**Hand-over after the customer visit: four-axis palletizing robot arm**

The customer supplies handling units to builders of bagging and packing lines, who put them into their own cells. They need a floor-mounted arm that takes bags and cases off a conveyor and stacks them on pallets all round it. They expect to take 300 a year.

- Payload 110 kg, gripper included. Reach 2,500 mm from the turning axis to the tool axis.
- At 1.8 m out, the tool face must work from 0.2 m to 1.5 m above the floor.
- The load stays level everywhere, also when power fails.
- The base turns 180° each way, with no dead sector. Some cells need that range cut short mechanically.
- Main axes at least 140°/s, tool at least 350°/s; two shifts a day.
- Repeatability ±0.5 mm.
- A mechanical stop must catch the base turn from full speed with full load. The arms need end stops too.
- Dust and splashes: IP54.
- Supply 380 V three-phase, 13.5 kW. The control cabinet is a separate job.
- Tool face to ISO 9409-1-125-6-M10.
- Four 10 mm air lines and 24 signal cores for the gripper, brought out within 400 mm of the wrist.
- Floor plate within 800 x 800 mm; the cable connection may overhang at the back. Arm no heavier than 1,000 kg, moved by a truck with forks up to 140 x 60 mm.
- It must know its position after a power cut. Anything renewed regularly must be reachable with the arm bolted down.

Works cost aim: €15,000 for the arm without its cabinet.

We are a mid-sized robot builder with our own machining, sheet metal, welding, paint and assembly. Around us are foundries, forges, moulders, extruders, gear cutters, spring makers, heat treaters, platers, harness makers and the usual drive and bearing suppliers.

---

**What the load asks of each joint**

1. *Arm lengths.* The lower arm is 1,045 mm and the forearm 1,015 mm. The shoulder stands 260 forward of the turning axis and 595 up; the tool axis is 205 beyond the wrist pivot. With 162° between the arms they span 2,035, so reach is 260 + 2,035 + 205 = 2,500 mm. With the forearm 20° up and the lower arm 21° forward, the tool face is 1.69 m high at 1.8 m out. The low point needs the forearm 57° down; it may go to 112°.

2. *Load cases.* The payload weighs 1,080 N. Since it stays level, J2 feels it at the wrist pivot: 1,080 x 2.035 = 2.2 kN m. J3 feels 1,080 x 1.015 = 1.1 kN m. With the arm's own weight I estimate 4.75 kN m at J2, to be proved.

**Keeping the load level without a motor**

3. *Two passive parallelograms.* A turntable pivot, rear link and bell crank hold the crank level; the crank, upper rod and wrist housing pass that on. A driven levelling axis would carry only 1,080 x 0.205 = 221 N m, but costs another motor, reducer and cabinet drive, and depends on a brake when power fails. The cost aim decides for links.

4. *Pivots without play.* Each link pivot has two 32008 taper rollers back to back, set by a shim; hub and wrist have 32011 pairs. Plain bushes would wear into the ±0.5 mm.

5. *Dead centres.* The upper parallelogram would fold with the forearm 37.8° up. At the 20° limit 17.8° remain, and the payload puts 221 / (0.326 x sin 17.8°) = 2.2 kN in the rod. A horn on the crank and a ledge in the wrist, both always level, stop the forearm 1.5° past its limits whatever J2 does.

**Driving the elbow at the elbow**

6. *J3 sits in the joint.* A motor at the shoulder with a drive link would take about 70 kg off the elbow, which loads J2 by 70 x 9.81 x 1.045 = 720 N m. But the elbow turns 132°, so such a link would end 24° from its dead centres, with 1 / sin 24° = 2.5 times its mid-stroke force. It would also be a third linkage.

**Holding the arm up at the shoulder**

7. *A spring balancer.* 4.75 kN m exceeds the 3,136 N m of J2's reducer. A counterweight giving 3.6 kN m at 0.5 m would weigh 730 kg and break the mass limit. A gas cylinder needs recharging. Three nested springs total 64 N/mm and pull 9.8 kN at the shortest and 22.5 kN at the longest. With the arm fully forward the pull passes 160 mm from J2: 22.5 x 0.160 = 3.6 kN m. Wire stress is at most about 660 MPa, before coil curvature.

8. *A cranked pin.* The rod's pin is offset by (16, -3) mm, which puts the balancer's neutral point 8° forward of upright, nearer to gravity's own.

**Four drives, three of them alike**

9. One 4.2 kW servo (26.7 N m, 70 N m peak) serves J1 to J3, which saves variants and spares. Torques below allow 80% efficiency; J2's peak is what its reducer bears.

| Axis | Ratio | Rated / peak, N m | Speed |
|---|---|---|---|
| J1 | 120.6 | 2,580 / 6,750 | 170°/s |
| J2 | 141 | 3,010 / 7,840 | 159°/s |
| J3 | 117 | 2,500 / 6,550 | 166°/s |
| J4 | 41 | 100 / 300 | 429°/s |

 - J2: 159 / 6 x 141 = 3,740 rpm, under the motor's 4,000. With the balancer it holds an estimated 2,220 N m at worst, 74% of rated.
 - J1: I estimate 1,320 kg m² loaded at full reach, so peak torque gives 6,750 / 1,320 = 5.1 rad/s², or 0.6 s to full speed. At long, low reach the controller must allow less, to spare J2's bearings.
 - J4: a 600 x 400 block of 110 kg has 4.8 kg m² and reaches full speed in 0.12 s.
 - The reducers' own main bearings carry the joints.

**A full turn each way, and a stop for it**

10. *Hollow J1.* Cables rise through a 110 mm sleeve on the axis, so the motor stands 170 mm aside and drives a hollow double gear.

11. *A lever stop.* A fixed block would cost about 9° each way, the half widths of lug and block. Instead the turntable's lug pushes a lever aside until it meets a square steel tube just past 180°. An overrun folds the tube: about 180 kN x 33 mm = 5.9 kJ, against an estimated 5.8 kJ in the loaded arm. Seats at ±60° and ±120° await extra lugs that shorten the range.

**Iron for the frame, aluminium for forearm and linkage**

12. *Ten sand castings.* Base, turntable, yoke bridge, lower arm and balancer barrel are ductile iron: stiff, cheap and low down. Forearm, wrist housing, bell crank and both links are A356 aluminium, since iron there would weigh 2.6 times as much and load J2. At 300 a year patterns pay, while welded boxes need jigs, stress relief and as much machining. Casting asks for 1° of draft (1.5° on links and crank), 3 mm of stock on machined faces, and core openings; two covers close those over the lower arm's harness.

13. *The rest.*
 - Pins, axles and trunnions are turned 42CrMo4 with ground seats.
 - Caps are turned aluminium; end plates are laser-cut.
 - Covers and brackets are 4 mm sheet, cut and bent.
 - The stop lever is wear plate. The balancer's cover, piston and rod and the tool flange are turned C45; a spring maker coils the springs.
 - Motors, reducers, bearings, seals, buffers and connectors are bought.

14. *Dowels in slots.* Each reducer has a pilot, so its dowel enters a slot that points at the pilot and only clocks the joint.

**Cables that can be changed**

15. The harness is made and tested on the bench. It runs up the J1 sleeve, loops past J2, climbs inside the lower arm, loops round the elbow and ends at a plate on the forearm. Split seals grip it in 52 mm ports. Two plug-in leads cross the wrist, so the cables that flex there change alone. The encoders' backup cells sit on their own hatch at the base.

**Making and assembly**

- Finish seats that must be in line in one set-up.
- Fit stop lever and tubes to the base. Bolt J1 reducer and sleeve into the turntable, lower it on, and screw up from below.
- Fit J2 reducer and motor, the stops, then the lower arm.
- Close the balancer under a press, lay it in the open yoke, slide in the trunnions and pin the rod with a jack screw holding it out. The bridge then closes the yoke.
- Fit the J1 motor, the forearm with J3, then the wrist with J4.
- Fit links and bell crank, shim the bearings, close the caps.
- Draw in the harness; fit panel, hatch and covers. Grease, zero at the setting holes, run in.

**Check against the brief**

- Reach: 2,500 mm, met by the sum above. Payload: the drives carry 110 kg by my estimates; strength and fatigue of castings and pins must be worked out, then the load test follows.
- Working height at 1.8 m: met, from below 0.2 m up to 1.69 m.
- Level load: met by the linkage.
- Turn of 180° each way: met. Shortening: missed. Seats are there in 60° steps, but the lugs for them are still to be designed and tested. They must be keyed into their seats and held by stronger screws, since the stop's blow both pushes and tips them.
- Speeds: the motors reach them for the moments of a move, lowest main axis 159°/s, tool 429°/s; the reducers' maker must still confirm up to 28 rpm at J1 to J3. J2's limit under full load is named below.
- Two-shift duty, repeatability, IP54: to be tested. Before that, I need the calculated life of reducers and springs; coil curvature lifts the wire stress to about 760 MPa.
- Base stop: missed, and to be type-tested once it is mended. The margin is thin, 5.9 kJ against 5.8, and leaves nothing for a motor that still drives. A folded tube is replaced. The tubes must fold further at the same force, to take what the motor adds and leave a reserve. Lug and lever must overlap more to match, or the lug slips past before the tube is folded; turntable and tubes leave them hardly any room to grow, so lever and tubes must move back on a longer connector box.
- Arm end stops: fitted, but only for reduced-speed overruns and released brakes. From full speed the brakes must stop the arms, so I require safety-rated limits in the cabinet for J2, J3 and the forearm's tilt that set them earlier the faster the arms move; fixed limits would cut the reach, which needs the elbow fully open. The stopping angles and the brakes' heat have to be measured.
- Supply: to be tested. The motors' ratings alone add up to 3 x 4.2 + 0.9 = 13.5 kW, before losses, though they seldom all run at their rating together. J1 alone would draw 6,750 x 2.97 / 0.8 = 25 kW at the end of a full-torque start, so the cabinet must cap the drives' joint power, which lengthens such starts.
- Tool face: met, with screws, dowel, recess and the standard's outside of 160 mm h8. A 146 mm flange would hold the screws too, but tools could then centre only in the recess. Gripper services: met, about 350 mm from the wrist pivot at most.
- Floor plate: met, 710 mm square. Mass: met, 850 kg. Fork pockets: met, 161 x 83 mm.
- Position memory and access to its cells: met. The grease plugs sit outside too; reaching each one with the arm bolted down is to be tested.
- Cost: not costed. Passive levelling, one large motor type and sand castings serve it. Quotes must be added up against the €15,000 before release.

Trade-off I accept:

- The balancer's neutral point is still about 34° from gravity's under full load, and J2 carries the difference.

Still open at J2:

- J2 cannot lift the full load far out at top speed for long: 2,220 N m x 2.78 rad/s / 0.8 = 7.7 kW from a 4.2 kW motor. Even 140°/s takes 6.8 kW. The customer must say how often such lifts come; if their mean load passes the rating, J2 needs a larger motor.
- J2's main bearings work near their tilting limit, so the controller must limit J1's acceleration at long, low reach. The tilting moment, and from it that limit, are still to be calculated.

**Stops not yet fit for full speed**

The model that follows still has the short crush tubes and connector box, the small overlap of lug and lever and plain lug seats, and the cabinet's limits still lack their figures, which come from the measured stopping angles. No arm is released before the longer tubes and these limits have stopped it from full speed with full load. The lugs hold up only cells that need them.

design.py (build123d, millimetres) builds the pieces and their assembly, and ends with product, the parts list, where each made piece names the folder of its shop programs. Its other words: bodies: what moves as one, the first standing still; joins: how the copies of a body hold; joints: a tree, each at 0 in the pose drawn; stops: copies that meet at the end of a range; loops: pins that close a linkage; couples: gears, screws, belts and cables; followers: pushed along until they touch; springs: their two ends; cables: drawn only; order: each copy with the way it comes from, and how far; show: about six seconds of the product at work; stands: false if it is held, hung or bolted down; mounted: what a wall, door or bench holds; pushed: stays until it is moved on; yearly: how many are made in a year; spec: the ratings, loads, sizes and flows of such a product; drives: what moves each axis; tools: tool points with their payload; unit: two parts of one bought reducer or screw. Part 1 of 6:

FILE: design.py
"""Four-axis palletizing robot, 110 kg at 2,500 mm, with two levelling parallelograms and a spring balancer.

The arm reaches toward -x. Pieces of the linkage are drawn as seen from the linkage side: x to the right,
y up, and z ("level") out from the arm's middle plane toward -y of the product.
"""
import functools
import math
from typing import NamedTuple

from build123d import *


# ---------------------------------------------------------------- axes and links
SHOULDER = Vector(-260, 595)        # J2: x and height
ARM_LENGTH = 1045                   # J2 to J3, and the rear link
FOREARM_LENGTH = 1015               # J3 to the wrist pivot, and the upper rod
J4_OFFSET = 205                     # wrist pivot to J4
FLANGE_DROP = 225                   # wrist pivot to the tool face
FRONT_PIN = Vector(-258, 200)       # short side of the upper parallelogram
REAR_PIN = Vector(460, 240)         # short side of the lower parallelogram
TRUNNION = Vector(216, 578)         # balancer axis: x and height
LUG_PIN = Vector(-46, -164)         # flange of the balancer's pin, along and across the lower arm
PIN_THROW = Vector(16, -3)          # the pin is cranked, which brings the balancer's dead centre nearer to the arm's own
EYE_PIN = LUG_PIN + PIN_THROW
BALANCER_LEVEL = 135
LEAN = 39
RISE = 2.6
J2_LIMITS, J3_LIMITS = (-47, 98), (-20, 112)        # lower arm forward from upright; forearm down from level
ELBOW_OPEN = 162                    # the widest angle between the arms, at which the flange reaches 2,500
ELBOW_LIMITS = (ELBOW_OPEN - (J3_LIMITS[1] - J3_LIMITS[0]), ELBOW_OPEN)
OVERRUN = 0.3                       # degrees from a limit to its buffer
LEVEL_OVERRUN = 1.5                 # the same for the forearm against the level, whose pads meet a cast face
LEVEL_STOPS = (J3_LIMITS[0] - LEVEL_OVERRUN, J3_LIMITS[1] + LEVEL_OVERRUN)

ARM_ANGLE = 90 - LEAN
ELBOW = SHOULDER + Vector(ARM_LENGTH, 0).rotate(Axis.Z, ARM_ANGLE)
WRIST = ELBOW + Vector(-FOREARM_LENGTH, 0).rotate(Axis.Z, -RISE)
YOKE_PIN = SHOULDER + REAR_PIN
ROD_PIN = SHOULDER + EYE_PIN.rotate(Axis.Z, ARM_ANGLE)
BALANCER_SPAN = (TRUNNION - ROD_PIN).length
BALANCER_TILT = math.degrees(math.atan2(TRUNNION.Y - ROD_PIN.Y, TRUNNION.X - ROD_PIN.X))

# ---------------------------------------------------------------- shop sizes
STOCK = 3                           # left on a casting wherever it is machined
DRAFT, WALL_DRAFT = 1.5, 1          # of the links and the bell crank; of the housings, wherever their patterns form them
CAST_EDGE = 4                       # radius of a casting's rims
SLIP = 0.04                         # comes off every spigot that slips into an H7 bore
GRIP, BALL_GRIP = 0.05, 0.02        # come off the seats of outer bearing rings (R7), and of the trunnions' ball bearings (N7)
PRESS = 0.05                        # goes on to every shaft that is pressed into an H7 bore
JOURNAL_SLIP = 0.02                 # comes off the journals of trunnions and rod pin (g6), which slide into their bearings by hand
SLOT_PLAY = 1                       # at each end of a dowel's slot
CAP_PLAY = 0.15                     # comes off the spigot of a cap or cover
LEAD = 1                            # lead-in chamfer of seats and shaft ends
PITCH = {3: 0.5, 4: 0.7, 5: 0.8, 6: 1, 8: 1.25, 10: 1.5, 12: 1.75, 16: 2}
CLEARANCE = {3: 3.4, 4: 4.5, 5: 5.5, 6: 6.6, 8: 9, 10: 11, 12: 13.5, 16: 17.5}      # ISO 273
HEAD = {3: 5.5, 4: 7, 5: 8.5, 6: 10, 8: 13, 10: 16, 12: 18, 16: 24}                 # ISO 4762
KEY = {3: 2.5, 4: 3, 5: 4, 6: 5, 8: 6, 10: 8, 12: 10, 16: 14}
COUNTERBORE = {5: 10, 6: 11, 8: 14, 10: 18, 12: 20, 16: 26}
SETTING_HOLE = (6, 8)               # a gauge's two pins enter a pair of these when an axis stands at its zero
TOOLING_HOLE = 6.6                  # the aluminium castings are screwed to the table through these
SHEET = 4                           # covers, brackets and panels; bent to an inside radius of the same
UP, DOWN, EAST, WEST, NORTH, SOUTH = (Vector(v) for v in ((0, 0, 1), (0, 0, -1), (1, 0, 0), (-1, 0, 0), (0, 1, 0), (0, -1, 0)))


# ---------------------------------------------------------------- bought drives
# The reducers have the ratings and main sizes of their frame size; flanges and output holes are ordered to suit this arm.
class Servo(NamedTuple):
    """AC servo motor with brake and encoder. z = 0 is the flange's face, and the body lies below it."""
    flange: float
    plate: float        # thickness of the flange
    band: float         # width of the body's faces between the screw channels
    length: float
    pilot: float
    shaft: float
    reach: float        # length of the shaft
    circle: float       # of the four screws
    screw: int
    key: tuple          # DIN 6885: width, height, length
    keyway: tuple       # from the axis to the floor of the keyway in the shaft, and in the hub
    end_screw: int
    ring: tuple         # O-ring in the flange: bore, cord
    bearing: tuple      # bore, outside, width
    stator: tuple       # outside, bore, length of its room
    brake: tuple        # diameter, length
    cap: tuple          # over the encoder: diameter, height
    sockets: tuple      # power and encoder: thread, offset


class Reducer(NamedTuple):
    """Two-stage cycloidal reducer. z = 0 is the output face, and the body lies below it."""
    length: float
    carrier: float      # diameter of the output
    pilot: float
    flange: tuple       # diameter, top, underside
    nose: tuple         # diameter, top
    circle: float       # of the case screws
    screws: tuple       # count, thread, depth of the counterbore
    rows: tuple         # output screws, in three clusters: thread, radius, angles
    dowel: tuple        # diameter, radius, angle
    plate: float        # thickness of the output flange
    discs: float        # room for the two cycloid discs
    hold: float         # thickness of the rear flange
    race: tuple         # main bearings: bore, outside, width
    crank: tuple        # the three eccentric shafts: radius, diameter, throw
    planet: tuple       # radius, top, underside
    bore: float
    ring: tuple         # O-ring under the flange: bore, cord


LARGE_SERVO = Servo(180, 18, 115, 330, 114.3, 35, 79, 200, 12, (10, 8, 50), (12.5, 20.8), 8, (125, 3),
                    (45, 75, 16), (150, 92, 210), (130, 50), (100, 45), ((28, -28), (20, 28)))
SMALL_SERVO = Servo(80, 8, 51, 200, 70, 19, 35, 90, 6, (6, 6, 20), (6, 12.3), 5, (73, 1.5),
                    (20, 42, 12), (66, 38, 122), (60, 28), (50, 20), ((20, -15), (20, 15)))
J1_REDUCER = Reducer(111, 320, 370, (440, -32, -84), (394, -4), 415, (16, 12, 0), ((16, 140, (-28, -14, 0, 14, 28)),), (12, 115, 0),
                     34, 36, 24, (312, 348, 17), (112, 40, 2), (35, -96, -110), 150, (380, 4))
J2_REDUCER = Reducer(112, 245, 284, (330, -8, -50), (330, -8), 306, (16, 12, 13),
                     ((12, 113, (-32.5, -19.5, -6.5, 6.5, 19.5, 32.5)), (16, 86, (-10.5, 10.5))), (12, 56, 0),
                     36, 48, 28, (240, 268, 17), (63, 32, 2), (50, -12, -26), 60, (286, 2))
J3_REDUCER = Reducer(131, 222, 255, (295, -19, -44), (252, -7), 276, (24, 12, 0),
                     ((10, 94, (-35, -21, -7, 7, 21, 35)), (16, 73, (-11, 11))), (12, 48, 0),
                     38, 60, 33, (216, 240, 17), (54, 28, 2), (41, -12, -26), 56, (257, 2))
J4_REDUCER = Reducer(62, 94, 113, (133, -31, -44), (113, -2), 124, (16, 5, 0), ((8, 32, (-28, 0, 28)),), (6, 40, 180),
                     20, 18, 12, (90, 104, 9), (26, 12, 1), (18, -52, -61), 17, (114, 1))
J1_SCALLOP = (47, 30, 22)           # width, height and depth of the recesses between the lugs of the J1 case screws
J2_CASE_TURN, J3_CASE_TURN, J4_CASE_TURN = 11.25, 14, 11.25                             # first case screw
J2_CLUSTER = 78                     # first screw cluster from the lower arm's axis
J1_MODULE, J1_WHEEL_TEETH, J1_PINION_TEETH, J1_BACKLASH = 2.5, 105, 31, 0.12
J1_CENTRES = J1_MODULE * (J1_WHEEL_TEETH + J1_PINION_TEETH) / 2
J1_MOTOR_ANGLE = 85
J1_MOTOR = Vector(J1_CENTRES, 0).rotate(Axis.Z, J1_MOTOR_ANGLE)
J1_RATIO, J2_RATIO, J3_RATIO, J4_RATIO = 35.6, 141, 117, 41

# ---------------------------------------------------------------- base
BASE_SIDE, BASE_CORNER, BASE_PLATE, BASE_PAD, BASE_TOP = 710, 50, 36, 38, 163
FOOT_HEIGHT, FOOT_INSIDE, BASE_PARTING = 6, 228, 24
ANCHOR_FAR, ANCHOR_NEAR, ANCHOR_DOWEL = 325, 265, 270       # M20 anchors, 16 mm dowels
DRUM_RADIUS, DRUM_WALL, DRUM_CEILING = 224, 14, 135
FORK_FOOT, FORK_CROWN, FORK_TOP = 198, 153, 141             # half lengths and height of the fork pockets
FORK_INSIDE, FORK_OUTSIDE, FORK_FLOOR, FORK_ROOF = 180, 341, 46, 129
BOX_HALF, BOX_FRONT, BOX_STEP, BOX_BACK, BOX_WALL = 152, 266, 324, 405, 13
BOX_BOTTOM, DUCT_TOP, BOX_TOP, BOX_LOW_TOP = 20, 145, 272, 251
BOX_CEILING = 225
PANEL_HALF, PANEL_BOTTOM, PANEL_TOP, PANEL_RIM = 147, 23, 248, 19
GASKET, GASKET_FITTED, SPACER = 6, 4, (5.2, 8)              # the panel's screws clamp on spacers in the foam
PANEL_CORNER, OPENING_CORNER = 6, 10
RATING_PLATE, RATING_AT = (108, 62), (337, 184)
HATCH_AT, HATCH, HATCH_RIM = Vector(332, BOX_HALF, 94), (128, 98), 16                   # carries the encoders' cells, well below the J1 stop
J1_PILOT = 200
J1_PORT, J1_PORT_LEVEL = (145, 60), 151                     # grease inlet under the reducer: radius and angle
J1_SETTING_ANGLE = 124
BASE_EARTH, EARTH_BOSS = Vector(300, -190, BASE_PAD), 22    # each earth screw has a boss whose face is machined and left bare
# The J1 stop is a lever on the connector box. The turntable's lug pushes it aside until it meets a crush tube, just past 180 degrees either way.
# An overrun folds the tube against its cheek, with about 180 kN over 33 mm: that takes the 5.8 kJ of the loaded arm at full speed and reach
LEVER_AT, LEVER_SWING, LEVER_OVERRUN, LEVER_FLOOR = Vector(375, 0, 241), 27, 21, 238
LEVER_LENGTH, LEVER_THICKNESS, LEVER_HUB, LEVER_HALF = 150, 30, 20, 16
LEVER_PIN, LEVER_PLAY = (20, 16, 40), 0.25                  # shoulder, thread, length of the shoulder
CRUSH_TUBE, CRUSH_LENGTH, CRUSH_SCREW = (30, 4, 6), 54, 44  # side, wall, corner; the screw only keeps it in its seat
CRUSH_AT, CRUSH_MITRE, CRUSH_SEAT = 98, 9, 240              # along the lever; it points the way the lever moves in mid-stroke
STOP_CHEEKS = (370, 88)             # their rear corners
CABLE_ENTRIES = (Vector(244, -40, 82), Vector(244, 36, 82))                             # in the wall between box and drum

# ---------------------------------------------------------------- turntable and yoke
TABLE_FACE = BASE_TOP - J1_REDUCER.flange[2]
TABLE_UNDER, TABLE_TOP, TABLE_RADIUS, TABLE_FRONT, TABLE_SIDE = 290, 308, 252, -304, 245
GEAR_CEILING, DECK_TOP, DECK_RADIUS, NECK_TOP, NECK_RADIUS = 331, 345, 168, 368, 102
J1_MOTOR_FACE, J2_MOTOR_FACE = 380, 135
RING_RADIUS, RING_WIDTH, UPRIGHT_WALL = 178, 110, 14
UPRIGHT_WINDOWS = ((70, 66, (87, 359), 12), (110, 60, (-245, 365), 20))                 # in the front wall; in the far wall
YOKE_HALF, YOKE_WALL, YOKE_LENGTH, YOKE_SPLIT, YOKE_LEDGE, YOKE_TOP, YOKE_FLOOR = 169, 30, 140, 650, 664, 786, 320
J1_LUG = (210, 283, 25, 250)        # inner and outer radius, half width, underside
SPARE_LUG_ANGLES, SPARE_LUG_RADIUS, SPARE_LUG_FACE = (-120, -60, 60, 120), 238, 284     # seats for lugs that cut J1's range short
DOG_RADII, DOG_HALF = (183, 222), 8                         # the lower arm's dog, and its half angle
STOP_ANGLES = (90 + J2_LIMITS[1] + DOG_HALF + OVERRUN, 90 + J2_LIMITS[0] - DOG_HALF - OVERRUN)          # faces of the J2 buffers
STOP_RADIUS, STOP_LENGTH, STOP_BLOCK, STOP_PAD = 200, 36, (25, 45, 4), 15               # a pad on a steel angle, which a cast lug backs
STOP_LUG, STOP_LUG_ROOT, STOP_LUG_WIDTH = 26, 48, 48
BRACKET_AT, BRACKET_WIDTH, BRACKET_FOOT, BRACKET_TOP = (-112, -228), 60, 325, 384
CLAMP_AT, CLAMP_FIN, CLAMP_HALF = Vector(-47, 28, 740), 16, 46                          # harness saddle on a fin above the rear stop
J2_GAUGE, J2_GAUGE_PINS = 49, 52    # the gauge that sets J2 stands on two pins in the ring's pad, and its third enters the lower arm
RING_EARTH = (52, 122, 155)         # on the ring's far face: angle, y, radius
PINION_ROOM = ((98, 297), (56, 283))                        # diameter and floor under the pinion, and under its screw
LEAD_CLAMP_AT = Vector(165, 40, 464)                        # saddle for the leads of J1 and J2 on the far cheek

# ---------------------------------------------------------------- lower arm (levels from the middle plane)
ARM_FLANGE_RADIUS, HEAD_RADIUS, RECESS_RADIUS, HUB_RADIUS = 162, 139, 118, 63
ARM_REAR, ARM_BEVEL, ARM_BLEND = -76, 52, 8
HEAD_BEVELS = ((52, 38, 36), (14, 88, 60))                  # the upper rod passes over them: direction, start, slope
HEAD_REBATE = (106, 17, 60)                                 # clears that rod while the wrist's pads give: radius, from and to which direction
J2_FACE, ARM_FAR, ARM_FLANGE, ARM_FORK, ARM_PLATE, ARM_NEAR = 50, 48, 78, 160, 180, 235
J3_FACE, HEAD_FAR, RECESS_FLOOR = 89, 87, 135
LUG_RADIUS, LUG_INNER, LUG_OUTER = 52, 110, 184
FORK_WINDOW = ((134, -5, 16), (70, -8, 60), (14, -60, 10), (14, -128, 14), (81, -104, 50), (121, -54, 50))      # corners and their radii
COVER_SPOTS, COVER_SCREWS, COVER_LEVEL = ((344, 36), (645, 36)), (102, 72), 237
COVER_WIDTH, COVER_BACK, COVER_FRONT, COVER_RUN, COVER_RISE, COVER_SHELF, COVER_SADDLE = 94, 62, 72, 22, 42, 50, 124
ARM_PORTS = (((320, 40), 45), ((770, -26), 74))             # harness ports and their levels
PORT_BORE, PORT_WALL, PORT_BOSS, PORT_FLANGE, PORT_SCREWS = 52, 18, 92, (88, 9), 76
ARM_EARTH = (252, 62)
ARM_SCOOP, ARM_PARTING = (503, 21), 122                     # up to the parting, it clears the yoke's lug while the rear buffer gives: place, depth
J3_POST, STOP_LEVEL = Vector(935, -160), -35                # the post and the dog of J2 reach to this level, 6 short of the ring's gauge pad
BUFFER, BUFFER_STUD, BUFFER_LEVEL = (30, 32), (8, 14), 20   # the elbow's two, one on each side of the post
CLOSING_ANGLE, CLOSING_RADII = 225, (172, 215)              # the post's face that looks against the closing forearm

# ---------------------------------------------------------------- forearm: from the elbow, above, below, half width
FOREARM_ROWS = ((0, 147, 147, 68), (127, 145, 137, 67), (254, 138, 118, 63), (381, 129, 99, 59), (508, 117, 82, 58),
                (635, 104, 69, 58), (761, 90, 61, 58), (888, 76, 58, 57), (1015, 59, 57, 55))
FOREARM_WALL, FOREARM_BEVEL, FOREARM_HEAD, NOSE_RADIUS, NOSE_HALF = 9, 15, 155, 62, 57
FOREARM_OVAL, OVAL_AT, OVAL_RIM = (100, 72), (-522, 20), 38
J3_MOTOR_FACE, FOREARM_PORT, FOREARM_PORT_LEVEL = -85, (-390, 20), -64
FOREARM_CLAMP = (-205, 70)          # harness saddle beside the motor
OUTLET_AT, OUTLET_PLATE, OUTLET_LEVEL = (-720, 15), (190, 100), -61
OUTLET_OPENING, OUTLET_CORNER, OUTLET_RIM = (160, 74), 30, -34                          # round corners and a rim carry the box's torsion past it

# ---------------------------------------------------------------- wrist
WRIST_HALF, WRIST_WALL, WRIST_FLOOR, WRIST_FRONT, WRIST_FACET = 92, 12, -120, -310, -195
WRIST_WINDOW = ((-246, 96, 22), (-184, 140, 24), (-119, 84, 36), (-121, -46, 22), (-180, -84, 26))     # corners and their radii
CHEEK_RADIUS, CHEEK_INNER, CHEEK_OUTER = 66, 61, 102
CROSS_WALL, CROSS_WALL_TOP = -118, 48                       # it ties the cheeks, and runs on up the near wall as a rib
CROSS_RIB = (58, 64, 95, 150)       # it clears the stop pads, and the forearm when that points down
STRAP_RIB, STRAP_BLEND = (44, 26), 16                       # inside the wall over the window: width and offset
FRONT_BLEND = 20                    # inside, between the front wall and the far facet
NECK_BLEND, NECK_PAD = 20, (10, 18, 28)
WRIST_CLAMP = (144, 200)            # saddle for the leads of J4 on the far wall: radius and angle
J4_FACE, J4_MOTOR_FACE = -206, -100
TOOL_DIAMETER, TOOL_THICKNESS = 160, 13                     # the outside is h8, for tools that centre on it
TOOL_CIRCLE, TOOL_RECESS = 125, (80, 8.5)                   # holes and recess to ISO 9409-1-125-6-M10

# ---------------------------------------------------------------- bell crank, links and their pivots
LINK_FAR, LINK_NEAR, LINK_GAP, LINK_WEB, EYE_BORE = 124, 176, 6, 12, 32
ROD_EYE, ROD_DEPTH, ROD_FLANGE = 50, 68, 12
LINK_EYE, LINK_BOW, LINK_DEPTH, LINK_FLANGE = 39, 162, 96, 10
HOUSING, HOUSING_RADIUS = 76, 56                            # length and radius of a pivot's housing
CRANK_FAR = LINK_NEAR + LINK_GAP
CRANK_NEAR = CRANK_FAR + HOUSING
LUG_FACE = LINK_FAR - LINK_GAP
CRANK_HUB, CRANK_FLANGE, CRANK_WEB, CRANK_BLEND = 70, 21, 16, 8
CRANK_WINDOW = ((-146, 192, 20), (218, 214, 28), (76, 98, 40), (-48, 104, 40))          # corners and their radii
CAP, SMALL_CAP, SMALL_CAP_CIRCLE, LARGE_CAP, LARGE_CAP_CIRCLE = 12, 106, 90, 130, 110
J1_SEAL = (120, 150, 12)


class Pivot(NamedTuple):
    """Two taper rollers back to back, their cups against a rib of the housing. Depths count from the link's side."""
    bearing: tuple      # bore, outside, width
    seal: tuple         # DIN 3760; it shares the inner cup's seat
    rib: tuple          # bore, width
    plate: tuple        # clamps the outer cone: diameter, circle of its three screws
    shim: tuple         # DIN 988, between plate and shaft, picked to set the bearings

    @property
    def inner_cone(self):
        return self.seal[2] + 2

    @property
    def inner_cup(self):
        return self.inner_cone + self.bearing[2]

    @property
    def outer_cup(self):
        return self.inner_cup + self.rib[1]

    @property
    def outer_cone(self):
        return self.outer_cup + self.bearing[2]


LINK_PIVOT = Pivot((40, 68, 19), (50, 68, 8), (61, 20), (52, 20), (28, 40))             # 32008, load centres 50 apart
HUB_PIVOT = Pivot((55, 90, 23), (70, 90, 10), (82, 10), (63, 32), (45, 55))             # 32011, load centres 50 apart
WRIST_PIVOT = HUB_PIVOT._replace(rib=(82, 44))                                          # in the forearm's nose, load centres 84 apart
PIN_BEARING, HUB_BEARING, HUB_SEAL = LINK_PIVOT.bearing, HUB_PIVOT.bearing, HUB_PIVOT.seal
END_PLATE, SHIM, TRUNNION_SHIM = 6, 0.5, (40, 50, 1)
TRUNNION_BEARING, EYE_BEARING, GEAR_BEARING = (40, 80, 18), (30, 62, 25), (140, 175, 18)
GEAR_RELIEF = (167, 2)              # over the gear bearing, whose seat is H7: the shoulder touches its outer ring only
HOSE_LEG, HOSE_SCREWS, HOSE_TOP = (-180, -86, 218), ((-166, 233), (-100, 233)), 304
HOSE_SADDLES = ((-303, 202), (-58, 208))                    # along the crank, and level
SADDLE_BORE, SADDLE_EAR, SADDLE_WIDTH, SADDLE_STRIP = 44, 12, 30, 2
HARNESS_SADDLE_BORE, LEAD_SADDLE_BORE, WRIST_SADDLE_BORE, LINER = 50, 39, 25, 3.5       # these grip their bundles through rubber liners
EARTH_WASHER, TOOTHED_WASHER, LUG_REACH = (8.4, 16, 1.6), (8.4, 15, 0.8), 20

# ---------------------------------------------------------------- stops of the forearm against the level
# Bell crank and wrist stay level, so their pads meet the forearm's back at one angle whatever J2 does, before the upper parallelogram can fold
HORN_AT, LEDGE_AT, PAD_LEVEL = 210, 950, 33                 # the pad of the crank's horn and the two of the wrist's ledge, from the elbow
HORN_WIDTH, HORN_BACK, HORN_HEEL, HORN_FOOT = 50, 30, 76, 28
HORN_ROOT, HORN_KNEE = 42, 108      # ends of its gusset
CRANK_SOLID = 20                    # up to here the crank's far side has no pocket, for the horn twists it
HORN_SCREWS_AT, HORN_SCREWS_APART, HORN_DOWEL = 62, 26, 16  # the dowel takes the shear
LEDGE_FOOT, LEDGE_HALF, LEDGE_LIP = -30, 53, 3              # where it runs out into the cross wall, half its seat, and what backs its top

# ---------------------------------------------------------------- balancer: along its axis from the trunnions
BARREL_RADIUS, BARREL_FRONT, BARREL_BACK, BARREL_WALL, BARREL_MOUTH, BARREL_BOSS = 130, -215, 290, 8, 220, 136
BARREL_COVER, BARREL_CIRCLE, COVER_RECESS = 15, 240, 130
ROD_DIAMETER, ROD_LENGTH, ROD_SHANK, EYE_WIDTH = 35, 502, 65, 36
PISTON_DIAMETER, PISTON_THICKNESS, PISTON_BORE = 214, 16, 25
PISTON_NUT = (24, 2, 36, 24)                                # thread, pitch, across flats, height
NUT_RECESS = (56, 27)                                       # the nut lies sunk in the piston, which leaves the barrel's length to the springs
JACK_BOSS = (44, 14)                                        # an M16 screw in it holds the rod out while its pin is fitted or drawn
PISTON_FACE = ROD_SHANK + ROD_LENGTH - BALANCER_SPAN
# Outside, wire, active coils, free length, hand. They pull 9.8 kN at the shortest and 22.5 kN at the longest, at 660 MPa
SPRINGS = ((212, 21, 8.5, 628, "right"), (158, 16, 10.5, 585, "left"), (114, 11, 13, 540, "right"))
SEAT_STEP, SEAT_PLAY, COVER_SPIGOT = 14, 1, 10
SPRING_ENDS = [(BARREL_FRONT + COVER_SPIGOT + k * SEAT_STEP, PISTON_FACE - k * SEAT_STEP) for k in range(len(SPRINGS))]
TRUNNION_FLANGE, TRUNNION_CIRCLE, TRUNNION_PILOT = (140, 14), 116, 60
LUG_CAP, LUG_CIRCLE, LUG_PILOT = (98, 10), 84, 70


# ================================================================ patterns and features
def polar(radius, angles, about=(0, 0)):
    x, y = tuple(about)[:2]
    return [(x + radius * math.cos(math.radians(a)), y + radius * math.sin(math.radians(a))) for a in angles]


def circle_of(count, diameter, start=0, about=(0, 0)):
    return polar(diameter / 2, [start + 360 * k / count for k in range(count)], about)


def corners(width, height, about=(0, 0)):
    x, y = tuple(about)[:2]
    return [(x + i * width / 2, y + j * height / 2) for i in (-1, 1) for j in (-1, 1)]


def clusters(row, start=0, about=(0, 0)):
    _, radius, angles = row
    return polar(radius, [start + third + a for third in (0, 120, 240) for a in angles], about)


def at_z(spots, z):
    return [Vector(*tuple(spot)[:2], z) for spot in spots]


def at_y(spots, y):
    return [Vector(tuple(spot)[0], y, tuple(spot)[1]) for spot in spots]


def at_x(spots, x):
    return [Vector(x, *tuple(spot)[:2]) for spot in spots]


def heading(angle):
    return EAST.rotate(Axis.Z, angle)


class Cut(NamedTuple):
    """A machined feature at each of its spots. `out` points from the spot out of the metal."""
    kind: str
    spots: list
    out: Vector
    d: float
    depth: float = 0
    through: bool = False
    inner: float = 0        # a face's or a seat's hole
    over: float = 0         # how far the cut reaches out beyond its spot
    sink: tuple = ()        # counterbore: diameter, depth
    pitch: float = 0
    lead: float = 0
    spare: float = 2        # drilled beyond a plain blind hole's depth
    turn: float = 0         # of a pad or a slot, about `out`

    def seats(self, lift=0):
        """Where a screw's head, a plug or a dowel lies on each hole."""
        lift -= self.sink[1] if self.sink else 0
        return [Location(Plane(spot + self.out * lift, z_dir=self.out)) for spot in self.spots]

    @property
    def drill_depth(self):
        return self.depth if self.through else self.depth + (3 * self.pitch or self.spare)

    @property
    def drill(self):
        return round(self.d - {"tap": self.pitch, "ream": 0.2 if self.d < 13 else 0.5, "slot": 0.2}.get(self.kind, 0), 1)


def faced(spots, out, d, inner=0, over=STOCK):
    return Cut("face", spots, out, d, inner=inner, over=over)


def padded(spots, out, width, height, over=STOCK, turn=0):
    """A machined rectangle."""
    return Cut("pad", spots, out, width, height, over=over, turn=turn)


def bored(spots, out, d, depth, through=False, inner=0, lead=LEAD, over=0):
    """A seat of grade 7."""
    return Cut("bore", spots, out, d, depth, through, inner, over, lead=lead)


def drilled(spots, out, d, depth, sink=(), over=0):
    return Cut("drill", spots, out, d, depth, True, over=over, sink=sink)


def cleared(spots, out, thread, depth, sunk=0, over=0):
    """Clearance holes for cap screws, counterbored `sunk` deep."""
    return drilled(spots, out, CLEARANCE[thread], depth, (COUNTERBORE[thread], sunk) if sunk else (), over)


def tapped(spots, out, thread, depth, through=False, pitch=0):
    return Cut("tap", spots, out, thread, depth, through, pitch=pitch or PITCH[thread])


def reamed(spots, out, d, depth, through=False):
    return Cut("ream", spots, out, d, depth, through)


def slotted(spots, out, d, depth, through=False, turn=0):
    """A dowel's slot. It points at the pilot or the dowel that locates the piece, so that this dowel only clocks it."""
    return Cut("slot", spots, out, d + SLIP, depth, through, turn=turn)


def setting_hole(spot, out):
    return reamed([Vector(spot)], out, *SETTING_HOLE)._replace(spare=0.5)


def spun(points):
    with BuildSketch(Plane.XZ) as half:
        Polygon(*dict.fromkeys(points), align=None)
    return Solid.revolve(half.sketch.face(), 360, Axis.Z)


def cutter(cut):
    """The room that one feature takes, about z, with its mouth at z = 0."""
    r, top = cut.d / 2, cut.over + 0.5
    if cut.kind == "face":
        return spun([(0, 0), (r, 0), (r, top), (0, top)])
    if cut.kind == "pad":
        return Solid.extrude(Rot(0, 0, cut.turn) * oblong(cut.d, cut.depth, (0, 0), 10), UP * top)
    end = -cut.depth - 0.5 * cut.through
    if cut.kind == "slot":
        with BuildSketch(level(end)) as slot:
            SlotCenterToCenter(2 * SLOT_PLAY, cut.d, rotation=cut.turn)
        return Solid.extrude(slot.sketch.face(), UP * (top - end))
    if cut.sink:
        mouth = [(0, top), (cut.sink[0] / 2, top), (cut.sink[0] / 2, -cut.sink[1]), (r, -cut.sink[1])]
    elif cut.lead:
        mouth = [(0, top), (r + cut.lead, top), (r + cut.lead, 0), (r, -cut.lead)]
    else:
        mouth = [(0, top), (r, top)]
    if cut.through or cut.kind == "bore":
        return spun([*mouth, (r, end), (0, end)])
    core = cut.drill / 2
    return spun([*mouth, (r, end), (core, end), (core, -cut.drill_depth), (0, -cut.drill_depth - core / math.tan(math.radians(59)))])


def machine(cuts):
    """Takes the features out of the part that is being built: faces, then seats, then holes."""
    for kinds in (("face", "pad"), ("bore",), ("drill", "tap", "ream", "slot")):
        rooms = [(cutter(cut), cut) for cut in cuts.values() if cut.kind in kinds]
        if rooms:
            add([room.moved(Location(Plane(spot, z_dir=cut.out))) for room, cut in rooms for spot in cut.spots], mode=Mode.SUBTRACT)


def level(z):
    return Plane.XY.offset(z)


def across(y):
    """The plane at y, with x and z as its axes; it faces -y."""
    return Plane.XZ.offset(-y)


def rounded(*points):
    """A polygon of (x, y) or (x, y, corner radius)."""
    with BuildSketch() as outline:
        Polygon(*[p[:2] for p in points], align=None)
        for x, y, radius in (p for p in points if len(p) > 2):
            fillet(outline.vertices().sort_by_distance((x, y, 0))[0], radius)
    face = outline.sketch.face()
    return face if face.normal_at().Z > 0 else -face


def belt(a, radius_a, b, radius_b):
    """Two circles and what lies between their tangents."""
    a, b = Vector(a), Vector(b)
    lean = math.degrees(math.acos((radius_a - radius_b) / (b - a).length))
    left, right = ((b - a).normalized().rotate(Axis.Z, way * lean) for way in (1, -1))
    away = (b - a).normalized()
    with BuildSketch() as outline:
        with BuildLine():
            Line(a + right * radius_a, b + right * radius_b)
            ThreePointArc(b + right * radius_b, b + away * radius_b, b + left * radius_b)
            Line(b + left * radius_b, a + left * radius_a)
            ThreePointArc(a + left * radius_a, a - away * radius_a, a + right * radius_a)
        make_face()
    return outline.sketch


def post(foot, way, d, length, mode=Mode.ADD):
    """A round boss, added to the part that is being built."""
    add(Solid.make_cylinder(d / 2, length, Plane(Vector(foot), z_dir=way)), mode=mode)


def block(x, y, z, mode=Mode.ADD):
    """A block between two values of x, of y and of z."""
    add(Solid.make_box(x[1] - x[0], y[1] - y[0], z[1] - z[0], Plane((x[0], y[0], z[0]))), mode=mode)


def prism(outline, plane, length, mode=Mode.ADD, edge=0):
    """An outline extruded from a plane; `edge` rounds the rims of both ends."""
    solid = Solid.extrude(plane * outline.faces()[0], plane.z_dir * length)
    if edge:
        ends = solid.edges().group_by(Axis(plane.origin, plane.z_dir))
        solid = solid.fillet(edge, ends[0] + ends[-1])
    add(solid, mode=mode)


def drafted(outline, start, height, mode=Mode.ADD, edge=0, angle=WALL_DRAFT):
    """An outline that narrows by the draft from one level to the next; `edge` rounds the rim of its narrow end."""
    with BuildPart() as slab:
        extrude(outline, abs(height), dir=UP)
        draft(slab.faces().filter_by(Plane.XY, reverse=True), Plane.XY, angle)
        if edge:
            fillet(slab.edges().group_by(Axis.Z)[-1], edge)
    add((slab.part if height > 0 else slab.part.mirror(Plane.XY)).moved(Pos(0, 0, start)), mode=mode)


def parted(outline, low, parting, high, mode=Mode.ADD, edge=0):
    """An outline that is widest at the mould's parting."""
    with BuildPart() as slab:
        for end in (low, high):
            drafted(outline, parting, end - parting, edge=edge)
    add(slab.part, mode=mode)


def lean(height):
    """What the draft takes from a wall."""
    return height * math.tan(math.radians(WALL_DRAFT))


def oblong(width, height, about, radius):
    return rounded(*[(*corners(width, height, about)[k], radius) for k in (0, 2, 3, 1)])


def boss(spot, start, end, d, mode=Mode.ADD):
    """A drafted boss, `d` across at its top."""
    add(spun([(0, start), (d / 2 + max(1, lean(abs(end - start))), start), (d / 2, end), (0, end)]).moved(Pos(*tuple(spot)[:2])), mode=mode)


def roof(z, side):
    """Drafts one end of the part that is being built, from a parting at x = 0."""
    for out in (WEST, EAST):
        split(bisect_by=Plane(UP * z, z_dir=side + out * lean(1)), keep=Keep.BOTTOM)


def pivot_housing(centre, cap_face, out, pivot=LINK_PIVOT, radius=HOUSING_RADIUS):
    """The faces and seats of a pivot: one cup from the cap's side, the other and the lip seal from the link's side."""
    link, rib, cap = (at_z([centre], cap_face - out.Z * (HOUSING - depth)) for depth in (0, pivot.outer_cup, HOUSING))
    seat, screws = pivot.bearing[1] - GRIP, (3, SMALL_CAP_CIRCLE, 6, 14) if pivot is LINK_PIVOT else (6, LARGE_CAP_CIRCLE, 8, 19)
    return {"cap face": faced(cap, out, 2 * radius + 8, pivot.rib[0]),
            "outer seat": bored(cap, out, seat, HOUSING - pivot.outer_cup, inner=pivot.rib[0]),
            "rib": bored(rib, out, pivot.rib[0], pivot.rib[1] + STOCK, True, lead=0),
            "link face": faced(link, -out, 2 * radius + 8, pivot.rib[0]),
            "inner seat": bored(link, -out, seat, pivot.inner_cup, inner=pivot.rib[0]),
            "cap screws": tapped(at_z(circle_of(*screws[:2], 90, centre), cap_face), out, *screws[2:])}


def port_cuts(spot, z, depth):
    """A harness port in a far wall, with the screws of its flange."""
    return {"face": faced(at_z([spot], z), DOWN, PORT_BOSS + 4, PORT_BORE),
            "bore": bored(at_z([spot], z), DOWN, PORT_BORE, depth, True),
            "screws": tapped(at_z(circle_of(2, PORT_SCREWS, 0, spot), z), DOWN, 5, 10)}


def saddle_holes(x, y, z, bore=SADDLE_BORE):
    return [Vector(x, y + side * (bore / 2 + SADDLE_EAR), z) for side in (-1, 1)]


def named(prefix, cuts):
    return {f"{prefix} {name}": cut for name, cut in cuts.items()}


# ================================================================ base
J1_AXIS = [(0, 0)]
PANEL_SCREWS = [(y, z) for y in (8 - PANEL_HALF, -PANEL_HALF / 3, PANEL_HALF / 3, PANEL_HALF - 8) for z in (PANEL_BOTTOM + 8, PANEL_TOP - 8)] + \
               [(y, (PANEL_BOTTOM + PANEL_TOP) / 2) for y in (-PANEL_HALF + 8, PANEL_HALF - 8)]
HATCH_SCREWS = corners(HATCH[0] - 14, HATCH[1] - 14)
J1_PORT_WAY, J1_INLET_RADIUS = heading(J1_PORT[1]), DRUM_RADIUS + 4
RATING_RIVETS = corners(RATING_PLATE[0] - 12, RATING_PLATE[1] - 12)
RATING_SEAT = Plane((RATING_AT[0], lean(RATING_AT[1] - BASE_PARTING) - BOX_HALF, RATING_AT[1]), x_dir=EAST, z_dir=SOUTH + UP * lean(1))
LEVER_SOCKET = LEVER_PIN[2] - LEVER_THICKNESS - LEVER_PLAY
CRUSH_ANGLE = 90 - LEVER_SWING - CRUSH_MITRE
CRUSH_NOSE = LEVER_AT + Vector(-CRUSH_AT, LEVER_HALF).rotate(Axis.Z, -LEVER_SWING)
CRUSH_SEATS = {side: Pos(CRUSH_NOSE.X, side * CRUSH_NOSE.Y) * Rot(0, 0, side * CRUSH_ANGLE) for side in (1, -1)}


def under_tube(side, along):
    return (CRUSH_SEATS[side] * Pos(along, 0, CRUSH_SEAT)).position


BASE_CUTS = {
    "feet": faced(at_z(corners(584, 584), 0), DOWN, 190),
    "anchor pads": faced(at_z(corners(610, 610), BASE_PAD), UP, 200),
    "reducer face": faced(at_z([(0, 0)], BASE_TOP), UP, 2 * DRUM_RADIUS + 4, J1_PILOT),
    "reducer pilot": bored(at_z([(0, 0)], BASE_TOP), UP, J1_PILOT, BASE_TOP - DRUM_CEILING, True),
    "anchors": drilled(at_z(corners(2 * ANCHOR_FAR, 2 * ANCHOR_NEAR) + corners(2 * ANCHOR_NEAR, 2 * ANCHOR_FAR), BASE_PAD), UP, 22, BASE_PAD),
    "floor dowels": reamed(at_z(corners(2 * ANCHOR_DOWEL, 2 * ANCHOR_DOWEL), BASE_PAD), UP, 16, BASE_PAD, True),
    "reducer screws": cleared(at_z(clusters(J1_REDUCER.rows[0]), DRUM_CEILING), DOWN, 16, BASE_TOP - DRUM_CEILING, 2),
    "reducer dowel": slotted(at_z([(J1_REDUCER.dowel[1], 0)], BASE_TOP), UP, 12, 13),
    "panel screws": tapped(at_x(PANEL_SCREWS, BOX_BACK), EAST, 5, 10),
    "rating plate screws": tapped([RATING_SEAT.from_local_coords(spot) for spot in RATING_RIVETS], RATING_SEAT.z_dir, 3, 6),
    "earth seat": faced([BASE_EARTH], UP, EARTH_BOSS + 3),
    "earth screw": tapped([BASE_EARTH], UP, 8, 14),
    "hatch screws": tapped([HATCH_AT + Vector(x, 0, z) for x, z in HATCH_SCREWS], NORTH, 5, 10),
    "lever seat": faced([LEVER_AT], UP, 2 * LEVER_HUB + 4),
    "lever pin": tapped([LEVER_AT], UP, LEVER_PIN[1], LEVER_SOCKET + 24)._replace(sink=(LEVER_PIN[0], LEVER_SOCKET)),
    **{f"{name} tube seat": padded([under_tube(side, CRUSH_LENGTH / 2 - 3)], UP, CRUSH_LENGTH + 6, CRUSH_TUBE[0] + 20, BOX_TOP - CRUSH_SEAT, side * CRUSH_ANGLE)
       for name, side in (("far", 1), ("near", -1))},
    "tube screws": tapped([under_tube(side, CRUSH_SCREW) for side in CRUSH_SEATS], UP, 6, 12),
    "grease way": Cut("drill", [J1_PORT_WAY * J1_INLET_RADIUS + UP * J1_PORT_LEVEL], J1_PORT_WAY, 8, J1_INLET_RADIUS - J1_PORT[0] + 3),
    "grease riser": Cut("drill", [J1_PORT_WAY * J1_PORT[0] + UP * BASE_TOP], UP, 6, BASE_TOP - J1_PORT_LEVEL - 2),
    "grease inlet": tapped([J1_PORT_WAY * J1_INLET_RADIUS + UP * J1_PORT_LEVEL], J1_PORT_WAY, 10, 11, pitch=1),
    "J1 setting hole": setting_hole(heading(J1_SETTING_ANGLE) * (DRUM_RADIUS + 0.2) + UP * J1_PORT_LEVEL, heading(J1_SETTING_ANGLE)),
}


def drum_room(margin=0):
    """The plan of the room under the drum"""
    with BuildSketch() as room:
        Circle(DRUM_RADIUS - DRUM_WALL + margin)
        Rectangle(BASE_SIDE, 2 * (FORK_INSIDE - DRUM_WALL + margin), mode=Mode.INTERSECT)
    return room.sketch

@functools.cache
def base_casting():
    half = BASE_SIDE / 2
    with BuildSketch() as plan:
        Rectangle(BASE_SIDE, BASE_SIDE)
        chamfer(plan.vertices(), BASE_CORNER)
    with BuildSketch() as feet:
        add(plan.sketch)
        Rectangle(2 * FOOT_INSIDE, 2 * BASE_SIDE, mode=Mode.SUBTRACT)
        Rectangle(2 * BASE_SIDE, 2 * FOOT_INSIDE, mode=Mode.SUBTRACT)
    with BuildPart() as box:
        prism(rounded((100, BOX_BOTTOM), (BOX_BACK, BOX_BOTTOM), (BOX_BACK, BOX_LOW_TOP), (BOX_STEP + 1, BOX_LOW_TOP, 4), (BOX_STEP, BOX_TOP, 4),
                      (BOX_FRONT + 1, BOX_TOP, 4), (BOX_FRONT - 2, DUCT_TOP, 6), (100, DUCT_TOP)), across(BOX_HALF), 2 * BOX_HALF)
        parted(oblong(1000, 2 * BOX_HALF, (0, 0), 1), 0, BASE_PARTING, 300, Mode.INTERSECT)
        fillet([edge for edge in box.edges() if abs(edge.center().Y) > 100 and edge.center().Z > DUCT_TOP - 1 and edge.center().X < BOX_BACK - 1], 3)
    with BuildPart() as base:
        block((-half, half), (-half, half), (FOOT_HEIGHT, BASE_PLATE))
        for foot in feet.faces():
            drafted(foot, BASE_PARTING, -BASE_PARTING - STOCK)
        for spot in BASE_CUTS["anchor pads"].spots:         # pads under the anchor bolts
            boss(spot, BASE_PLATE, BASE_PAD + STOCK, 188)
        prism(rounded((-FORK_FOOT - 20, BASE_PLATE - 1), (FORK_FOOT + 20, BASE_PLATE - 1), (FORK_FOOT + 20, BASE_PLATE), (FORK_FOOT, BASE_PLATE, 10),
                      (FORK_CROWN, FORK_TOP, 10), (-FORK_CROWN, FORK_TOP, 10), (-FORK_FOOT, BASE_PLATE, 10), (-FORK_FOOT - 20, BASE_PLATE)), across(half), BASE_SIDE)
        parted(plan.sketch, -10, BASE_PARTING, 200, Mode.INTERSECT)
        rim = [edge for edge in base.edges() if abs(edge.center().Y) > half - STOCK and edge.center().Z > BASE_PAD + 2 * STOCK]
        fillet(rim, 6)
        add(spun([(0, BASE_PLATE), (DRUM_RADIUS + 9, BASE_PLATE), (DRUM_RADIUS + 2.5, BASE_PLATE + 6), (DRUM_RADIUS, BASE_TOP - 4),
                  (DRUM_RADIUS - 4, BASE_TOP + STOCK), (0, BASE_TOP + STOCK)]))
        add(box.part)
        prism(oblong(HATCH[0], HATCH[1], (HATCH_AT.X, HATCH_AT.Z), PANEL_CORNER), across(BOX_HALF), 8)
        boss(BASE_EARTH, BASE_PLATE, BASE_EARTH.Z + STOCK, EARTH_BOSS)
        # J1 stop: its cheeks, the ways of the lug and the lever, and the pockets of the crush tubes
        x, y = STOP_CHEEKS
        drafted(rounded((BOX_STEP - 8, 12 - BOX_HALF), (BOX_STEP + 2, 12 - BOX_HALF), (x, -y, 12), (x, y, 12), (BOX_STEP + 2, BOX_HALF - 12),
                        (BOX_STEP - 8, BOX_HALF - 12)), BOX_LOW_TOP, BOX_TOP - BOX_LOW_TOP)
        flank = [(LEVER_AT + Vector(-along, aside).rotate(Axis.Z, -LEVER_SWING - LEVER_OVERRUN), corner)
                 for along, aside, *corner in ((0, LEVER_HALF + 2), (LEVER_LENGTH + 8, LEVER_HALF + 2, 8), (LEVER_LENGTH + 8, -2 * LEVER_HALF))]
        drafted(rounded(*[(p.X, side * p.Y, *corner) for side in (1, -1) for p, corner in flank[::side]]), BOX_TOP, LEVER_FLOOR - BOX_TOP, Mode.SUBTRACT)
        boss(LEVER_AT, BOX_TOP, LEVER_FLOOR, 2 * LEVER_HUB + 6, Mode.SUBTRACT)
        for seat in CRUSH_SEATS.values():
            pocket = seat * oblong(CRUSH_LENGTH - 2 * STOCK, CRUSH_TUBE[0] + 20 - 2 * STOCK, (CRUSH_LENGTH / 2, 0), 8)
            drafted(pocket, LEVER_FLOOR, CRUSH_SEAT + STOCK - LEVER_FLOOR)
            drafted(pocket, BOX_TOP, CRUSH_SEAT + STOCK - BOX_TOP, Mode.SUBTRACT)
        drafted(Rot(0, 0, J1_PORT[1]) * oblong(20, 22, (J1_INLET_RADIUS - 9.8, 0), 3), FORK_TOP, 2 * (J1_PORT_LEVEL - FORK_TOP))
        for side in (-1, 1):                                # fork pockets
            with BuildSketch(Plane.YZ):
                with Locations((side * (FORK_INSIDE + FORK_OUTSIDE) / 2, (FORK_FLOOR + FORK_ROOF) / 2)):
                    RectangleRounded(FORK_OUTSIDE - FORK_INSIDE, FORK_ROOF - FORK_FLOOR, 8)
            extrude(amount=half, both=True, mode=Mode.SUBTRACT)
        prism(drum_room(), level(-STOCK), DRUM_CEILING + STOCK, Mode.SUBTRACT)
        for recess in (oblong(half, 360, (-half / 2 - 50, 0), 20), oblong(400, 170, (0, -250), 20), oblong(400, 170, (0, 250), 20)):
            drafted(recess, -STOCK, BASE_PARTING + STOCK, Mode.SUBTRACT)        # the plate is thinned from below, toward the front and under the fork pockets
        duct = rounded((100, BOX_BOTTOM + BOX_WALL), (BOX_BACK - 18, BOX_BOTTOM + BOX_WALL, 5), (BOX_BACK - 18, BOX_CEILING, 5),
                       (BOX_FRONT + BOX_WALL, BOX_CEILING, 5), (BOX_FRONT + BOX_WALL, DUCT_TOP - 12, 14), (100, DUCT_TOP - 12))
        prism(duct, across(BOX_HALF - BOX_WALL), 2 * (BOX_HALF - BOX_WALL), Mode.SUBTRACT)
        block((CABLE_ENTRIES[0].X - PORT_WALL, CABLE_ENTRIES[0].X), (2 - BOX_HALF, BOX_HALF - 2), (BOX_BOTTOM + 2, DUCT_TOP - 2))
        for spot in CABLE_ENTRIES:
            post(spot, WEST, PORT_BORE, PORT_WALL, Mode.SUBTRACT)
        with BuildSketch(Plane.YZ.offset(BOX_BACK)):        # opening behind the connector panel
            with Locations((0, (PANEL_BOTTOM + PANEL_TOP) / 2)):
                RectangleRounded(2 * (PANEL_HALF - PANEL_RIM), PANEL_TOP - PANEL_BOTTOM - 2 * PANEL_RIM, OPENING_CORNER)
        extrude(amount=-30, mode=Mode.SUBTRACT)
        boss(LEVER_AT, LEVER_AT.Z - BASE_CUTS["lever pin"].drill_depth - 8, LEVER_AT.Z + STOCK, 2 * LEVER_HUB - 2)
        for spot in BASE_CUTS["tube screws"].spots:
            boss(spot, BOX_CEILING, BOX_CEILING - 6, 16)
        for spot in BASE_CUTS["hatch screws"].spots:
            post(spot + SOUTH * 6, SOUTH, 15, BOX_WALL + 2)
        with BuildSketch(Plane(HATCH_AT, x_dir=EAST, z_dir=NORTH)):
            RectangleRounded(HATCH[0] - 2 * HATCH_RIM, HATCH[1] - 2 * HATCH_RIM, PANEL_CORNER)
        extrude(amount=-BOX_WALL, mode=Mode.SUBTRACT)
    return base.part


def make_base():
    with BuildPart() as base:
        add(base_casting())
        machine(BASE_CUTS)
    return base.part


# ================================================================ turntable
def on_ring(angle, y, radius):
    """A spot on the shoulder ring's rim, and the way out from it."""
    out = Vector(math.cos(math.radians(angle)), 0, math.sin(math.radians(angle)))
    return Vector(SHOULDER.X, y, SHOULDER.Y) + out * radius, out


def stop_frame(angle, way):
    """The outer corner of a J2 stop's angle: x points away from the dog, and y along the J2 axis."""
    spot, out = on_ring(angle, -STOP_BLOCK[2], STOP_RADIUS)
    away = out.cross(NORTH) * way
    return Plane(spot + away * STOP_PAD, x_dir=away, z_dir=away.cross(NORTH))


STOP_FRAMES = [stop_frame(STOP_ANGLES[0], 1), stop_frame(STOP_ANGLES[1], -1)]
STOP_SCREWS = [(15, STOP_BLOCK[2], z) for z in (-9, 9)]
RING_EARTH_SEAT, RING_EARTH_WAY = on_ring(*RING_EARTH)
CHEEKS = (-BALANCER_LEVEL - YOKE_HALF, -BALANCER_LEVEL + YOKE_HALF)         # y of the yoke's outer faces
YOKE_FEET = [(TRUNNION.X, -BALANCER_LEVEL + side * (YOKE_HALF - 12)) for side in (-1, 1)]
YOKE_SCREWS = [(x + dx, y) for x, y in YOKE_FEET for dx in (-39, 39)]
BRACKET_SCREWS = corners(40, 16, BRACKET_AT)
GEAR_SHOULDER = GEAR_CEILING + GEAR_BEARING[2]
TURNTABLE_CUTS = {
    "J1 face": faced(at_z(J1_AXIS, TABLE_FACE), DOWN, J1_REDUCER.flange[0] + 4, J1_REDUCER.pilot),
    "J1 pilot": bored(at_z(J1_AXIS, TABLE_FACE), DOWN, J1_REDUCER.pilot, 29, inner=300),
    "gear bearing seat": bored(at_z(J1_AXIS, GEAR_CEILING), DOWN, GEAR_BEARING[1], GEAR_BEARING[2], inner=GEAR_RELIEF[0]),
    "gear bearing relief": bored(at_z(J1_AXIS, GEAR_SHOULDER), DOWN, *GEAR_RELIEF, inner=J1_SEAL[1], lead=0),
    "J1 seal seat": bored(at_z(J1_AXIS, GEAR_SHOULDER + GEAR_RELIEF[1]), DOWN, J1_SEAL[1], NECK_TOP - GEAR_SHOULDER - GEAR_RELIEF[1], True),
    "J1 motor face": padded(at_z([J1_MOTOR], J1_MOTOR_FACE), UP, 172, 172),
    "J1 motor pilot": bored(at_z([J1_MOTOR], J1_MOTOR_FACE), UP, LARGE_SERVO.pilot, 10, inner=PINION_ROOM[0][0]),
    "bridge faces": padded(at_z(YOKE_FEET, YOKE_SPLIT), UP, YOKE_LENGTH + 12, 48),
    "bracket face": faced(at_z([(BRACKET_AT[0], -222)], BRACKET_FOOT), UP, 90),
    "J2 face": faced(at_y([SHOULDER], 0), SOUTH, 2 * RING_RADIUS, J2_REDUCER.pilot, over=8),
    "J2 pilot": bored(at_y([SHOULDER], 0), SOUTH, J2_REDUCER.pilot, 64, inner=264),
    "J2 motor face": faced(at_y([SHOULDER], J2_MOTOR_FACE), NORTH, 262, LARGE_SERVO.pilot),
    "J2 motor pilot": bored(at_y([SHOULDER], J2_MOTOR_FACE), NORTH, LARGE_SERVO.pilot, 20, True),
    "near trunnion face": faced(at_y([TRUNNION], CHEEKS[0]), SOUTH, 146, TRUNNION_PILOT),
    "near trunnion seat": bored(at_y([TRUNNION], CHEEKS[0]), SOUTH, TRUNNION_PILOT, YOKE_WALL, True),
    "far trunnion face": faced(at_y([TRUNNION], CHEEKS[1]), NORTH, 146, TRUNNION_PILOT),
    "far trunnion seat": bored(at_y([TRUNNION], CHEEKS[1]), NORTH, TRUNNION_PILOT, YOKE_WALL, True),
    "J1 case screws": tapped(at_z(circle_of(16, J1_REDUCER.circle), TABLE_FACE), DOWN, 12, 31),
    "J1 motor screws": tapped(at_z(circle_of(4, LARGE_SERVO.circle, 45, J1_MOTOR), J1_MOTOR_FACE), UP, 12, 20),
    "J2 case screws": tapped(at_y(circle_of(16, J2_REDUCER.circle, J2_CASE_TURN, SHOULDER), 0), SOUTH, 12, 25),
    "J2 motor screws": tapped(at_y(circle_of(4, LARGE_SERVO.circle, 45, SHOULDER), J2_MOTOR_FACE), NORTH, 12, 20),
    "near trunnion screws": tapped(at_y(circle_of(4, TRUNNION_CIRCLE, 45, TRUNNION), CHEEKS[0]), SOUTH, 8, 18),
    "far trunnion screws": tapped(at_y(circle_of(4, TRUNNION_CIRCLE, 45, TRUNNION), CHEEKS[1]), NORTH, 8, 18),
    "bridge screws": tapped(at_z(YOKE_SCREWS, YOKE_SPLIT), UP, 10, 18.5),
    "bridge dowels": reamed(at_z(YOKE_FEET, YOKE_SPLIT), UP, 8, 12),
    "bracket screws": tapped(at_z(BRACKET_SCREWS, BRACKET_FOOT), UP, 6, 14),
    "stop faces": faced([frame.from_local_coords((20, STOP_BLOCK[2], 0)) for frame in STOP_FRAMES], SOUTH, 76),
    "stop screws": tapped([frame.from_local_coords(spot) for frame in STOP_FRAMES for spot in STOP_SCREWS], SOUTH, 6, 14),
    "spare lug screws": tapped(at_z(polar(SPARE_LUG_RADIUS, [a + da for a in SPARE_LUG_ANGLES for da in (-4, 4)]), SPARE_LUG_FACE), DOWN, 10, 14),
    "J1 setting hole": setting_hole(heading(J1_SETTING_ANGLE) * 220.6 + UP * (TABLE_FACE + 19), heading(J1_SETTING_ANGLE)),
    "earth seat": faced([RING_EARTH_SEAT], NORTH, EARTH_BOSS + 10),
    "earth screw": tapped([RING_EARTH_SEAT], NORTH, 8, 13),
    **{f"J2 setting hole {k}": setting_hole((SHOULDER.X - RING_RADIUS - 4, J2_GAUGE, SHOULDER.Y + side * J2_GAUGE_PINS / 2), WEST) for k, side in ((1, -1), (2, 1))},
    "saddle screws": tapped(saddle_holes(*CLAMP_AT, HARNESS_SADDLE_BORE), EAST, 6, 10),
    "lead saddle screws": tapped([LEAD_CLAMP_AT + UP * side * (LEAD_SADDLE_BORE / 2 + SADDLE_EAR) for side in (-1, 1)], NORTH, 6, 12),
    "J2 grease inlet": tapped([on_ring(157.5, 78, RING_RADIUS + 6)[0]], on_ring(157.5, 0, 0)[1], 10, 30, True, 1),
    "J2 grease drain": tapped([on_ring(202.5, 78, RING_RADIUS + 6)[0]], on_ring(202.5, 0, 0)[1], 10, 30, True, 1),
    "J1 grease outlet": tapped(at_z(polar(135, [235]), DECK_TOP), UP, 10, DECK_TOP - GEAR_CEILING, True, 1),
    "tooling holes": drilled(at_z([(-235, -50), (250, 70), (-130, 230)], TABLE_TOP), UP, 11, TABLE_TOP - TABLE_UNDER),
}
UPRIGHT_ROWS = ((TABLE_UNDER + 2, TABLE_FRONT, -75, -4, 180), (420, -368, -95, 2, 150), (510, -408, -108, 2, 106))      # z, x, x, y, y


def upright(inset):
    sections = []
    for z, front, back, near, far in UPRIGHT_ROWS:
        with BuildSketch(level(z)) as section:
            with Locations(((front + back) / 2 + inset / 10, (near + far) / 2)):
                RectangleRounded(back - front - 2.2 * inset, far - near - 2 * inset, 8)
        sections.append(section.sketch.face().outer_wire())
    return Solid.make_loft(sections, ruled=True)


def yoke_section(mirrored):
    """Points given from the balancer's plane toward the near side, as (y, z)."""
    return [(-BALANCER_LEVEL - side * w, *rest) for side, run in ((1, mirrored), (-1, mirrored[::-1])) for w, *rest in run]
